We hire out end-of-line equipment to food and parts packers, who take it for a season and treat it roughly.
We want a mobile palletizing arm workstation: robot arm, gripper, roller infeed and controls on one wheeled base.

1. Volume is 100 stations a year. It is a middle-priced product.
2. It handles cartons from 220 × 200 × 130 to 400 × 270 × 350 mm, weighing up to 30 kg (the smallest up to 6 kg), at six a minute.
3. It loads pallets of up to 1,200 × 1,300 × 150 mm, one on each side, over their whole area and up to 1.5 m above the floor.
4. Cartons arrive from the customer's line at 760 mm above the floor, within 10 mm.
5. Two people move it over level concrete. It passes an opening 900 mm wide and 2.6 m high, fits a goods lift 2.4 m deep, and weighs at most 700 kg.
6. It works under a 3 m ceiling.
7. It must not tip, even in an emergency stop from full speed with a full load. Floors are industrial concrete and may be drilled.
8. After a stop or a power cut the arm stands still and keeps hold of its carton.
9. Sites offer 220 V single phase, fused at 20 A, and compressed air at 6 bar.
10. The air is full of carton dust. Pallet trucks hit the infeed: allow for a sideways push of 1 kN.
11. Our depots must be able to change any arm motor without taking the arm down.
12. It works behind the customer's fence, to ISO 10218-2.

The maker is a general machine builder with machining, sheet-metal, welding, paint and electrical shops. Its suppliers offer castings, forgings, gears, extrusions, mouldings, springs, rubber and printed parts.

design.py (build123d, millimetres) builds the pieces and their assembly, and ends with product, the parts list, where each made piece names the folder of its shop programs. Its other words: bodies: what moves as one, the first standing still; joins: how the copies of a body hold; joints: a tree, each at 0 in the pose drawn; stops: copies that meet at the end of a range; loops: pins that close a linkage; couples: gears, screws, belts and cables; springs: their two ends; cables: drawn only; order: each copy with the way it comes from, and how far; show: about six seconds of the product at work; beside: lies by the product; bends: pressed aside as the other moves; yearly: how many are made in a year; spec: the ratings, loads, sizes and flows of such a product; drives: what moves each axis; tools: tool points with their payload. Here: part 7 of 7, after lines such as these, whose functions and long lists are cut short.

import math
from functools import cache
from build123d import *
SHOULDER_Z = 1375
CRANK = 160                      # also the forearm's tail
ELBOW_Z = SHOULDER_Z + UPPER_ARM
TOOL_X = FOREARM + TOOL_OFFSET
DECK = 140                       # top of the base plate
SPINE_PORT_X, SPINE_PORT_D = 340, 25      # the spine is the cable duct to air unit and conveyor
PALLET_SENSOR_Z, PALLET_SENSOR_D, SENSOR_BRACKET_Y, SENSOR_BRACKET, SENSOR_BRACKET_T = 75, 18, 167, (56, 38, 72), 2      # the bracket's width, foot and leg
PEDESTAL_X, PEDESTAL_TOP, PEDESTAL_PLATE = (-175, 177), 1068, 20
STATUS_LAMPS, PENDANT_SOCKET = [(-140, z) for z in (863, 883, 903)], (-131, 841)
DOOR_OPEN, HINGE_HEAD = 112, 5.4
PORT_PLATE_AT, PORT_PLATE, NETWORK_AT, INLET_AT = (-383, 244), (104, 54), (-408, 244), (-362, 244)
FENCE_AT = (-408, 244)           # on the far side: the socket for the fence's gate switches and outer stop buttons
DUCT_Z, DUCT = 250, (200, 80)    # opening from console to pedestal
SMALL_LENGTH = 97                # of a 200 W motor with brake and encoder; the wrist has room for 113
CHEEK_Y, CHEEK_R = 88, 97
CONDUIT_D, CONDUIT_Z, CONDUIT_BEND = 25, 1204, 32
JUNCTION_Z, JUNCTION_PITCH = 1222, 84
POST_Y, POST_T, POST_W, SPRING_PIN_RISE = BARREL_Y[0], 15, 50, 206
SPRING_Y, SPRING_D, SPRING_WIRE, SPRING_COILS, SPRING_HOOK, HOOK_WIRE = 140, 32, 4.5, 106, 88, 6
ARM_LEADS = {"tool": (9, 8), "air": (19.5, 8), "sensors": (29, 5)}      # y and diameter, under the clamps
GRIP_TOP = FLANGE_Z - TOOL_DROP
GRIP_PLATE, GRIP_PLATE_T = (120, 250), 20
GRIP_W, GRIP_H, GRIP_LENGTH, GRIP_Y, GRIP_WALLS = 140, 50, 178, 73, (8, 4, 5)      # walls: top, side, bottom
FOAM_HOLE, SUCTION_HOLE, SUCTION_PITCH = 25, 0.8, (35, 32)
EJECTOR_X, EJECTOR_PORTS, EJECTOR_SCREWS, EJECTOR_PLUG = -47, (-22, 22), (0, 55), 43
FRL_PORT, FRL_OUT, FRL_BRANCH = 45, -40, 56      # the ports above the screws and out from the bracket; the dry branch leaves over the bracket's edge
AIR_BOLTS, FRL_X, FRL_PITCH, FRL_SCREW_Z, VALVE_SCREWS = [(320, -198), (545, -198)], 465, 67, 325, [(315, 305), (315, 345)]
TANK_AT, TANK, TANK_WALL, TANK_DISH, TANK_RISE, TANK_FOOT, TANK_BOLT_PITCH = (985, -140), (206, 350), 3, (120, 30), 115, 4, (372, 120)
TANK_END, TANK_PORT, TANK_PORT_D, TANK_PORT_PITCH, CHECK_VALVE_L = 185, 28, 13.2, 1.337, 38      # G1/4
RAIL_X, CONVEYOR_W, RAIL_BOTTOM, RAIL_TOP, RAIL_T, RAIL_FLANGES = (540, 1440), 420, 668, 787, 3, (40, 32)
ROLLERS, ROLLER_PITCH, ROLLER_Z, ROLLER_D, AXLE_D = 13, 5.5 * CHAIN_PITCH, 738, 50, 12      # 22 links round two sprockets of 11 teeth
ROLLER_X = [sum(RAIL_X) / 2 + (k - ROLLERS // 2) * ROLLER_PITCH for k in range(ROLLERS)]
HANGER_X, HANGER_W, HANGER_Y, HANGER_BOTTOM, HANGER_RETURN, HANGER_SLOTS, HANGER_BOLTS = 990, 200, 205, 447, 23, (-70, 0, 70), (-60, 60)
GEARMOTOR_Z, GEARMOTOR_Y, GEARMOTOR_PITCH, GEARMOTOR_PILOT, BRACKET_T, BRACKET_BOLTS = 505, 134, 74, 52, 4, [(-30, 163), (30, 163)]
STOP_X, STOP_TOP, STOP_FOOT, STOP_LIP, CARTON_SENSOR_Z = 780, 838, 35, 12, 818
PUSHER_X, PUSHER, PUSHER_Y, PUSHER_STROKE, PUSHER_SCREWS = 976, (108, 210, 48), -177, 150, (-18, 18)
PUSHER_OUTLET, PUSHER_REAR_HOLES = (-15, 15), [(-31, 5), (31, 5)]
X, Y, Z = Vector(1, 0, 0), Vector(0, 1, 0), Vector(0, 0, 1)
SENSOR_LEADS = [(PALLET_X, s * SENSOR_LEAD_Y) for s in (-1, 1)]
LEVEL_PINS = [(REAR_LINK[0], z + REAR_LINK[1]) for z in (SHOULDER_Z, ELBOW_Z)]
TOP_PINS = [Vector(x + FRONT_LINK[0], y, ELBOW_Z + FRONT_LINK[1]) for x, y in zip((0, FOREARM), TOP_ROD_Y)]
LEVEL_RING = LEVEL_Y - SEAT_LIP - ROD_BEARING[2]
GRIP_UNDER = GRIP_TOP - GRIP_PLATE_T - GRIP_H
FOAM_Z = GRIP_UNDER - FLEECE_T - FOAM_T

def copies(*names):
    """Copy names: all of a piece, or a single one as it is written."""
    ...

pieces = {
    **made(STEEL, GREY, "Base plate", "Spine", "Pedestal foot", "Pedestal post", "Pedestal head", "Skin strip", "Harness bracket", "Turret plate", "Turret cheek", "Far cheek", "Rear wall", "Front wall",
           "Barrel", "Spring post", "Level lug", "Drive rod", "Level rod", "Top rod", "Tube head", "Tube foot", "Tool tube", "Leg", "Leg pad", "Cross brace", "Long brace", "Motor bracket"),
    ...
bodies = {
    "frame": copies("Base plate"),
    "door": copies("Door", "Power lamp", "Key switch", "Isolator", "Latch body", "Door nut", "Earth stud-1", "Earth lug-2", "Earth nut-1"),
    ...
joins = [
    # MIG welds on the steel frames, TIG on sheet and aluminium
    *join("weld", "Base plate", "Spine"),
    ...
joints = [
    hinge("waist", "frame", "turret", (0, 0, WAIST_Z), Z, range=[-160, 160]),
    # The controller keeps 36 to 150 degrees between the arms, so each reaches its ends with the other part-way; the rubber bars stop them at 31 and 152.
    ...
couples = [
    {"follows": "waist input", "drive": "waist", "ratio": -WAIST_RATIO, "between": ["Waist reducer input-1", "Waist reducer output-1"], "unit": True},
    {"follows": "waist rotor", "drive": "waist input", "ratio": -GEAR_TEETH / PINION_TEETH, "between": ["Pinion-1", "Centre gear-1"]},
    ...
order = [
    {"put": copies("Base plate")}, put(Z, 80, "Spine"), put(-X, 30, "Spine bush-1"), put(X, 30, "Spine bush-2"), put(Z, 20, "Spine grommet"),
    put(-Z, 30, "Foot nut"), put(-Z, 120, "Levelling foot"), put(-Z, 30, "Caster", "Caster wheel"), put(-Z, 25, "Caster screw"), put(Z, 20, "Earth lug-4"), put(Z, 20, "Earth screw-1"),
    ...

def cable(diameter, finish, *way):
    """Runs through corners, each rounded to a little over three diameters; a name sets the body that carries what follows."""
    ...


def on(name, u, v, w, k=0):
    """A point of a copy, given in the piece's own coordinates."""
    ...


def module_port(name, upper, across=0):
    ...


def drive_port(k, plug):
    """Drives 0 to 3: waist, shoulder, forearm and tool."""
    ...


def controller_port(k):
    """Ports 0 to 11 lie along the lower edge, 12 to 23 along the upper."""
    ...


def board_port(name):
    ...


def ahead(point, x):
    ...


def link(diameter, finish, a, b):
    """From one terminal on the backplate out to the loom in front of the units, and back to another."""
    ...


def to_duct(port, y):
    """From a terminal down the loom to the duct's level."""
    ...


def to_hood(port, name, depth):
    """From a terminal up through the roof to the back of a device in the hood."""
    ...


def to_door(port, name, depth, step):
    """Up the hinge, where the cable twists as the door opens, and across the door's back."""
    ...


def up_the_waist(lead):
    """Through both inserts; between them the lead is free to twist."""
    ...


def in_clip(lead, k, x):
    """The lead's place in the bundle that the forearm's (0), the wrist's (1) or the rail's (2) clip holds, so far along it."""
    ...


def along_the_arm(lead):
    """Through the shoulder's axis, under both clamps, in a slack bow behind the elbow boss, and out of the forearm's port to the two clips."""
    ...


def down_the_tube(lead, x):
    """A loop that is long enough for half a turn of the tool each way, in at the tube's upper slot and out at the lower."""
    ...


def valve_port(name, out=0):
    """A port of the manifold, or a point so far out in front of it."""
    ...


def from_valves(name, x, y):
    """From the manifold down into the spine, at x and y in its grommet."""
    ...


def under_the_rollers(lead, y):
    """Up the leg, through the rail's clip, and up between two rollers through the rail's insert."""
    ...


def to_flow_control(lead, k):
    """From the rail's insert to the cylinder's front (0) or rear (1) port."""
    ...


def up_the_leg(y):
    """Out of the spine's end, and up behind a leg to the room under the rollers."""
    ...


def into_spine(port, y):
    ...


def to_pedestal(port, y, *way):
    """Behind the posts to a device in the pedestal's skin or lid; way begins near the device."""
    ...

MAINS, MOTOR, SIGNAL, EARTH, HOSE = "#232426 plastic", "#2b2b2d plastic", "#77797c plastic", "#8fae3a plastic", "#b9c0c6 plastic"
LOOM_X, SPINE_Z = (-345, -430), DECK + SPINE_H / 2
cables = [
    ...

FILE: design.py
    cable(8, MOTOR, *to_duct(drive_port(3, "motor"), 0), (-11, 0, DUCT_Z), *up_the_waist("tool"), (-11, 0, CONDUIT_Z), *along_the_arm("tool"), in_clip("tool", 1, 12),
          on("Wrist stator", 36, 60, SMALL_LENGTH - 32), on("Wrist stator", 36, 12, SMALL_LENGTH - 32)),
    cable(7, MOTOR, *into_spine(module_port("Speed controller", True), 10), *up_the_leg(10), (HANGER_X, 0, RAIL_BOTTOM + 24), on("Gearmotor", 0, 62, -GEARMOTOR_Y)),
    # 24 V, stop circuit and signals
    link(4, SIGNAL, module_port("Power supply", True, 24), controller_port(11)),
    link(5, SIGNAL, module_port("Power supply", True, 8), module_port("Safety relay", False)),
    link(5, SIGNAL, module_port("Safety relay", True, 4), board_port("supply")),
    link(4, SIGNAL, module_port("Power supply", True, -8), module_port("Safety relay", False, -6)),
    cable(4, SIGNAL, module_port("Power supply", True, -24), ahead(module_port("Power supply", True, -24), LOOM_X[0]), on("Filter fan", 0, 0, -100), on("Filter fan", 0, 0, -50)),
    link(4, SIGNAL, module_port("Safety relay", False, 6), module_port("Contactor", True, 15)),
    link(4, SIGNAL, module_port("Safety relay", True, 8), drive_port(0, "stop")),
    *[link(4, SIGNAL, drive_port(k, "stop"), drive_port(k + 1, "stop")) for k in range(3)],
    cable(5, SIGNAL, *to_hood(module_port("Safety relay", True), "Stop button", 40)),
    cable(4, SIGNAL, *to_hood(module_port("Safety relay", True, -8), "Reset button", 40)),
    cable(5, SIGNAL, *to_pedestal(module_port("Safety relay", False, 18), -60, (-165, -242, 700), on("Pendant socket", 5, 0, -40) - Z * 60, on("Pendant socket", 5, 0, -40), on("Pendant socket", 5, 0, -22))),
    cable(6, SIGNAL, *to_duct(module_port("Safety relay", False, -18), 110), (FENCE_AT[0], 190, FENCE_AT[1]), on("Fence socket", 0, 0, -22)),
    link(4, SIGNAL, module_port("Safety relay", False, -12), on("Brake resistor", 0, -74, 26)),
    link(4, SIGNAL, module_port("Safety relay", True, 18), controller_port(12)),
    link(4, SIGNAL, controller_port(13), module_port("Speed controller", True, 24)),
    cable(4, SIGNAL, *to_hood(controller_port(22), "Start button", 40)),
    cable(7, SIGNAL, *to_hood(controller_port(18), "Touch screen", 35)),
    cable(4, SIGNAL, *to_hood(controller_port(21), "USB socket", 24)),
    cable(4, SIGNAL, *to_door(controller_port(20), "Power lamp", 40, 10)),
    cable(4, SIGNAL, *to_door(module_port("Safety relay", True, -18), "Key switch", 40, 16)),
    link(5, SIGNAL, controller_port(16), drive_port(0, "bus in")),
    *[link(5, SIGNAL, drive_port(k, "bus out"), drive_port(k + 1, "bus in")) for k in range(3)],
    link(5, SIGNAL, controller_port(23), board_port("inputs")),
    *[link(5, SIGNAL, board_port(f"brake {k + 1}"), drive_port(k, "brake")) for k in range(4)],
    cable(5, SIGNAL, controller_port(0), ahead(controller_port(0), LOOM_X[0] + 20), (LOOM_X[0] + 20, -190, 300), (NETWORK_AT[0], -190, NETWORK_AT[1]), on("Network socket", 0, 0, -30)),
    cable(5, SIGNAL, *to_pedestal(controller_port(1), -90, (-165, -236, 700), on("Pendant socket", 0, 0, -40) - Z * 60, on("Pendant socket", 0, 0, -40), on("Pendant socket", 0, 0, -22))),
    *[cable(4, SIGNAL, *to_pedestal(controller_port(2 + k), -83 + 4 * k, (-168, -238, z), on("Status lamp", 0, 0, -38.5, k), on("Status lamp", 0, 0, -25, k))) for k, (_, z) in enumerate(STATUS_LAMPS)],
    *[cable(4, SIGNAL, *to_pedestal(controller_port(5 + k), side * 70, (-165, side * 245, 960), on("Pallet lamp", 0, 0, -60, k), on("Pallet lamp", 0, 0, -20, k))) for k, side in enumerate((-1, 1))],
    *[cable(4, SIGNAL, *to_duct(controller_port(7 + k), y / 2), (PEDESTAL_X[0] + 40, y / 2, DUCT_Z), (x, y, DUCT_Z), (x, y, PALLET_SENSOR_Z), on("Pallet sensor", 0, 0, -50, k)) for k, (x, y) in enumerate(SENSOR_LEADS)],
    *[cable(3, SIGNAL, *into_spine(controller_port(port), y), (SPINE_PORT_X + x, y, SPINE_Z), (SPINE_PORT_X + x, y, DECK + 85), on("Bolt sensor", 0, 0, 85, k), on("Bolt sensor", 0, 0, 14, k))
      for k, (port, x, y) in enumerate(((17, -5, 6.5), (19, 0.5, 8)))],
    cable(4, SIGNAL, *into_spine(controller_port(9), 20), *up_the_leg(20), (ROLLER_X[1] + ROLLER_PITCH / 2, 0, RAIL_BOTTOM + 24), (ROLLER_X[1] + ROLLER_PITCH / 2, 0, CARTON_SENSOR_Z), on("Carton sensor", 0, 0, -40)),
    cable(5, SIGNAL, *into_spine(board_port("valves"), 2), *from_valves("coils", -1.5, 2)[::-1]),
    cable(4, SIGNAL, *into_spine(controller_port(14), 0.5), *from_valves("switch", -7.5, 0.5)[::-1]),
    cable(4, SIGNAL, *into_spine(controller_port(15), 15), *under_the_rollers("switches", 15), on("Rail insert", 0, 0, PUSHER_OUTLET[1]), on("Pusher body", PUSHER[0] / 2 + 6, *PUSHER_OUTLET)),
    cable(5, SIGNAL, *to_duct(controller_port(10), -25), (-80, 0, DUCT_Z), (0, 0, DUCT_Z), *up_the_waist("sensors"), (0, 0, JUNCTION_Z), (-45, 7, JUNCTION_Z), (-CHEEK_R, 7, JUNCTION_Z)),
    cable(5, SIGNAL, "turret", (-CHEEK_R, 13, JUNCTION_Z), (-50, 13, JUNCTION_Z), (0, ARM_LEADS["sensors"][0], JUNCTION_Z + 30), *along_the_arm("sensors"), *down_the_tube("sensors", -4),
          (TOOL_X - 4, 45, GRIP_TOP + 63), on("Vacuum switch", 0, 115, 40, 1), on("Vacuum switch", 0, 7, 29, 1)),
    cable(4, SIGNAL, "tool", on("Vacuum switch", -7, 0, 29, 1), on("Vacuum switch", 0, 7, 29, 0)),
    # air
    cable(8, HOSE, valve_port("filter"), valve_port("filter", 45), on("Air unit", -FRL_PITCH - 73, FRL_OUT, FRL_PORT), on("Air unit", -FRL_PITCH - 15, FRL_OUT, FRL_PORT)),
    cable(8, HOSE, on("Air unit", FRL_PITCH / 2, -8, FRL_BRANCH), on("Air unit", FRL_PITCH / 2, 35, FRL_BRANCH), on("Check valve", 0, 0, 160), on("Check valve", 0, 0, CHECK_VALVE_L)),
    cable(8, HOSE, on("Air tank", -TANK_END, 0, TANK_RISE - TANK_PORT), on("Air tank", -335, 0, TANK_RISE - TANK_PORT), on("Air tank", -425, 50, TANK_RISE - TANK_PORT), valve_port("dry", 135), valve_port("dry")),
    cable(8, HOSE, on("Air unit", FRL_PITCH + 15, FRL_OUT, FRL_PORT), on("Air unit", FRL_PITCH + 70, FRL_OUT, FRL_PORT), ahead(valve_port("oiled"), FRL_X + FRL_PITCH + 70), valve_port("oiled")),
    cable(8, HOSE, *from_valves("ejector", -2, -5.5), (120, -5.5, SPINE_Z), (11, 0, DUCT_Z), *up_the_waist("air"), (11, 0, CONDUIT_Z), *along_the_arm("air"), *down_the_tube("air", 2.5),
          (TOOL_X + 2.5, EJECTOR_PLUG, GRIP_TOP + 63), on("Ejector", 0, EJECTOR_PLUG, 63), on("Ejector", 0, EJECTOR_PLUG, 28)),
    *[cable(6, HOSE, *from_valves(lead, 6.5, y), *under_the_rollers(lead, y), *to_flow_control(lead, k)) for k, (lead, y) in enumerate((("pusher back", 3.2), ("pusher out", -3.2)))],
]

product = {
    "name": "Movable carton palletizing workstation",
    "yearly": 100,
    "pieces": pieces,
    "bodies": bodies,
    "joins": joins,
    "joints": joints,
    "stops": [{"joint": "door", "at": 0, "between": ["Door-1", "Door seal-1"]}, {"joint": "door", "at": DOOR_OPEN, "between": ["Door-1", "Console shell-1"]},
              *[{"joint": "pusher", "at": end, "between": ["Pusher ram-1", "Pusher body-1"]} for end in (0, PUSHER_STROKE)]],
    "loops": [{"between": ["drive rod", "forearm"], "at": [-CRANK, 0, ELBOW_Z], "axis": list(Y)},
              {"between": ["level rod", "rocker"], "at": [LEVEL_PINS[1][0], LEVEL_RING + 6, LEVEL_PINS[1][1]], "axis": list(Y)},
              {"between": ["top rod", "wrist"], "at": list(TOP_PINS[1]), "axis": list(Y)}],
    "couples": couples,
    "bends": [["Door seal-1", "Door-1"]],
    "springs": [{"copy": name, "from": ["turret", [0, y, SHOULDER_Z + SPRING_PIN_RISE]], "to": ["upper arm", [0, y, ELBOW_Z]]} for name, y in zip(copies("Balancing spring"), (-SPRING_Y, SPRING_Y))],
    # The reducers set the ratings: the servos would give 540 N m at the waist, 680 at shoulder and forearm, and 36 at the tool (107 at peak).
    # 30 kg at rest ask at most 460 N m of the forearm and, beside the springs, 365 of the shoulder.
    # With 30 kg the controller keeps level acceleration under 4 m/s2, and the tool out of conveyor and cabinet.
    "drives": [{"joint": "waist", "by": ["Servo stator-1", "Servo rotor-1"], "rated": 490, "peak": 1225, "speed": 120, "brake": True},
               {"joint": "shoulder", "by": ["Servo stator-3", "Servo rotor-3"], "rated": 495, "peak": 1240, "speed": 90, "brake": True},
               {"joint": "forearm", "by": ["Servo stator-2", "Servo rotor-2"], "rated": 495, "peak": 1240, "speed": 90, "brake": True},
               {"joint": "tool", "by": ["Wrist stator-1", "Wrist rotor-1"], "rated": 29, "peak": 56, "speed": 250, "brake": True},
               {"joint": "conveyor", "by": ["Gearmotor-1", "Gearmotor shaft-1"], "rated": 7, "peak": 10, "speed": 570},
               {"joint": "pusher", "by": ["Pusher body-1", "Pusher ram-1"], "rated": 240, "peak": 290, "speed": 300}],
    "tools": [{"on": "Foam-1", "at": [TOOL_X, 0, FOAM_Z], "payload_kg": 30}],
    "cables": cables,
    "order": order,
    "beside": copies("Pallet", "Carton", "Tall carton"),
    "show": [{"move": {"conveyor": 720, "shoulder": 10, "forearm": 40}, "seconds": 0.8}, {"move": {"pusher": 85}, "seconds": 0.4}, {"move": {"pusher": 0, "shoulder": 14, "forearm": 55.5}, "seconds": 0.4},
             {"move": {"shoulder": 14, "forearm": 25}, "seconds": 0.5}, {"move": {"waist": -90, "shoulder": 65, "forearm": 30, "tool": 90}, "seconds": 1.1},
             {"move": {"shoulder": 92, "forearm": 35}, "seconds": 0.7}, {"move": {"shoulder": 30, "forearm": 15}, "seconds": 0.8},
             {"move": {"waist": 90, "shoulder": 50, "forearm": 60, "tool": -90}, "seconds": 1.6}, {"move": {"shoulder": 62, "forearm": 95}, "seconds": 0.6},
             {"move": {"shoulder": 25, "forearm": 25}, "seconds": 0.8}, {"move": {"waist": 0, "shoulder": 0, "forearm": 0, "tool": 0}, "seconds": 1}],
    "spec": {"grams": 550000, "volts": 220, "watts": 3500, "loads": [{"on": "Gripper plate-1", "newtons": 300, "way": list(-Z), "at": [TOOL_X, 0, GRIP_TOP - GRIP_PLATE_T]}],
             "flows": [{"of": "air", "bar": 0.6, "in": [TOOL_X, side * GRIP_Y + SUCTION_PITCH[1] / 2, GRIP_UNDER + 1], "out": [TOOL_X + EJECTOR_X, port, GRIP_TOP + 5], "bore": 0.7}
                       for side, port in zip((-1, 1), EJECTOR_PORTS)]},
}
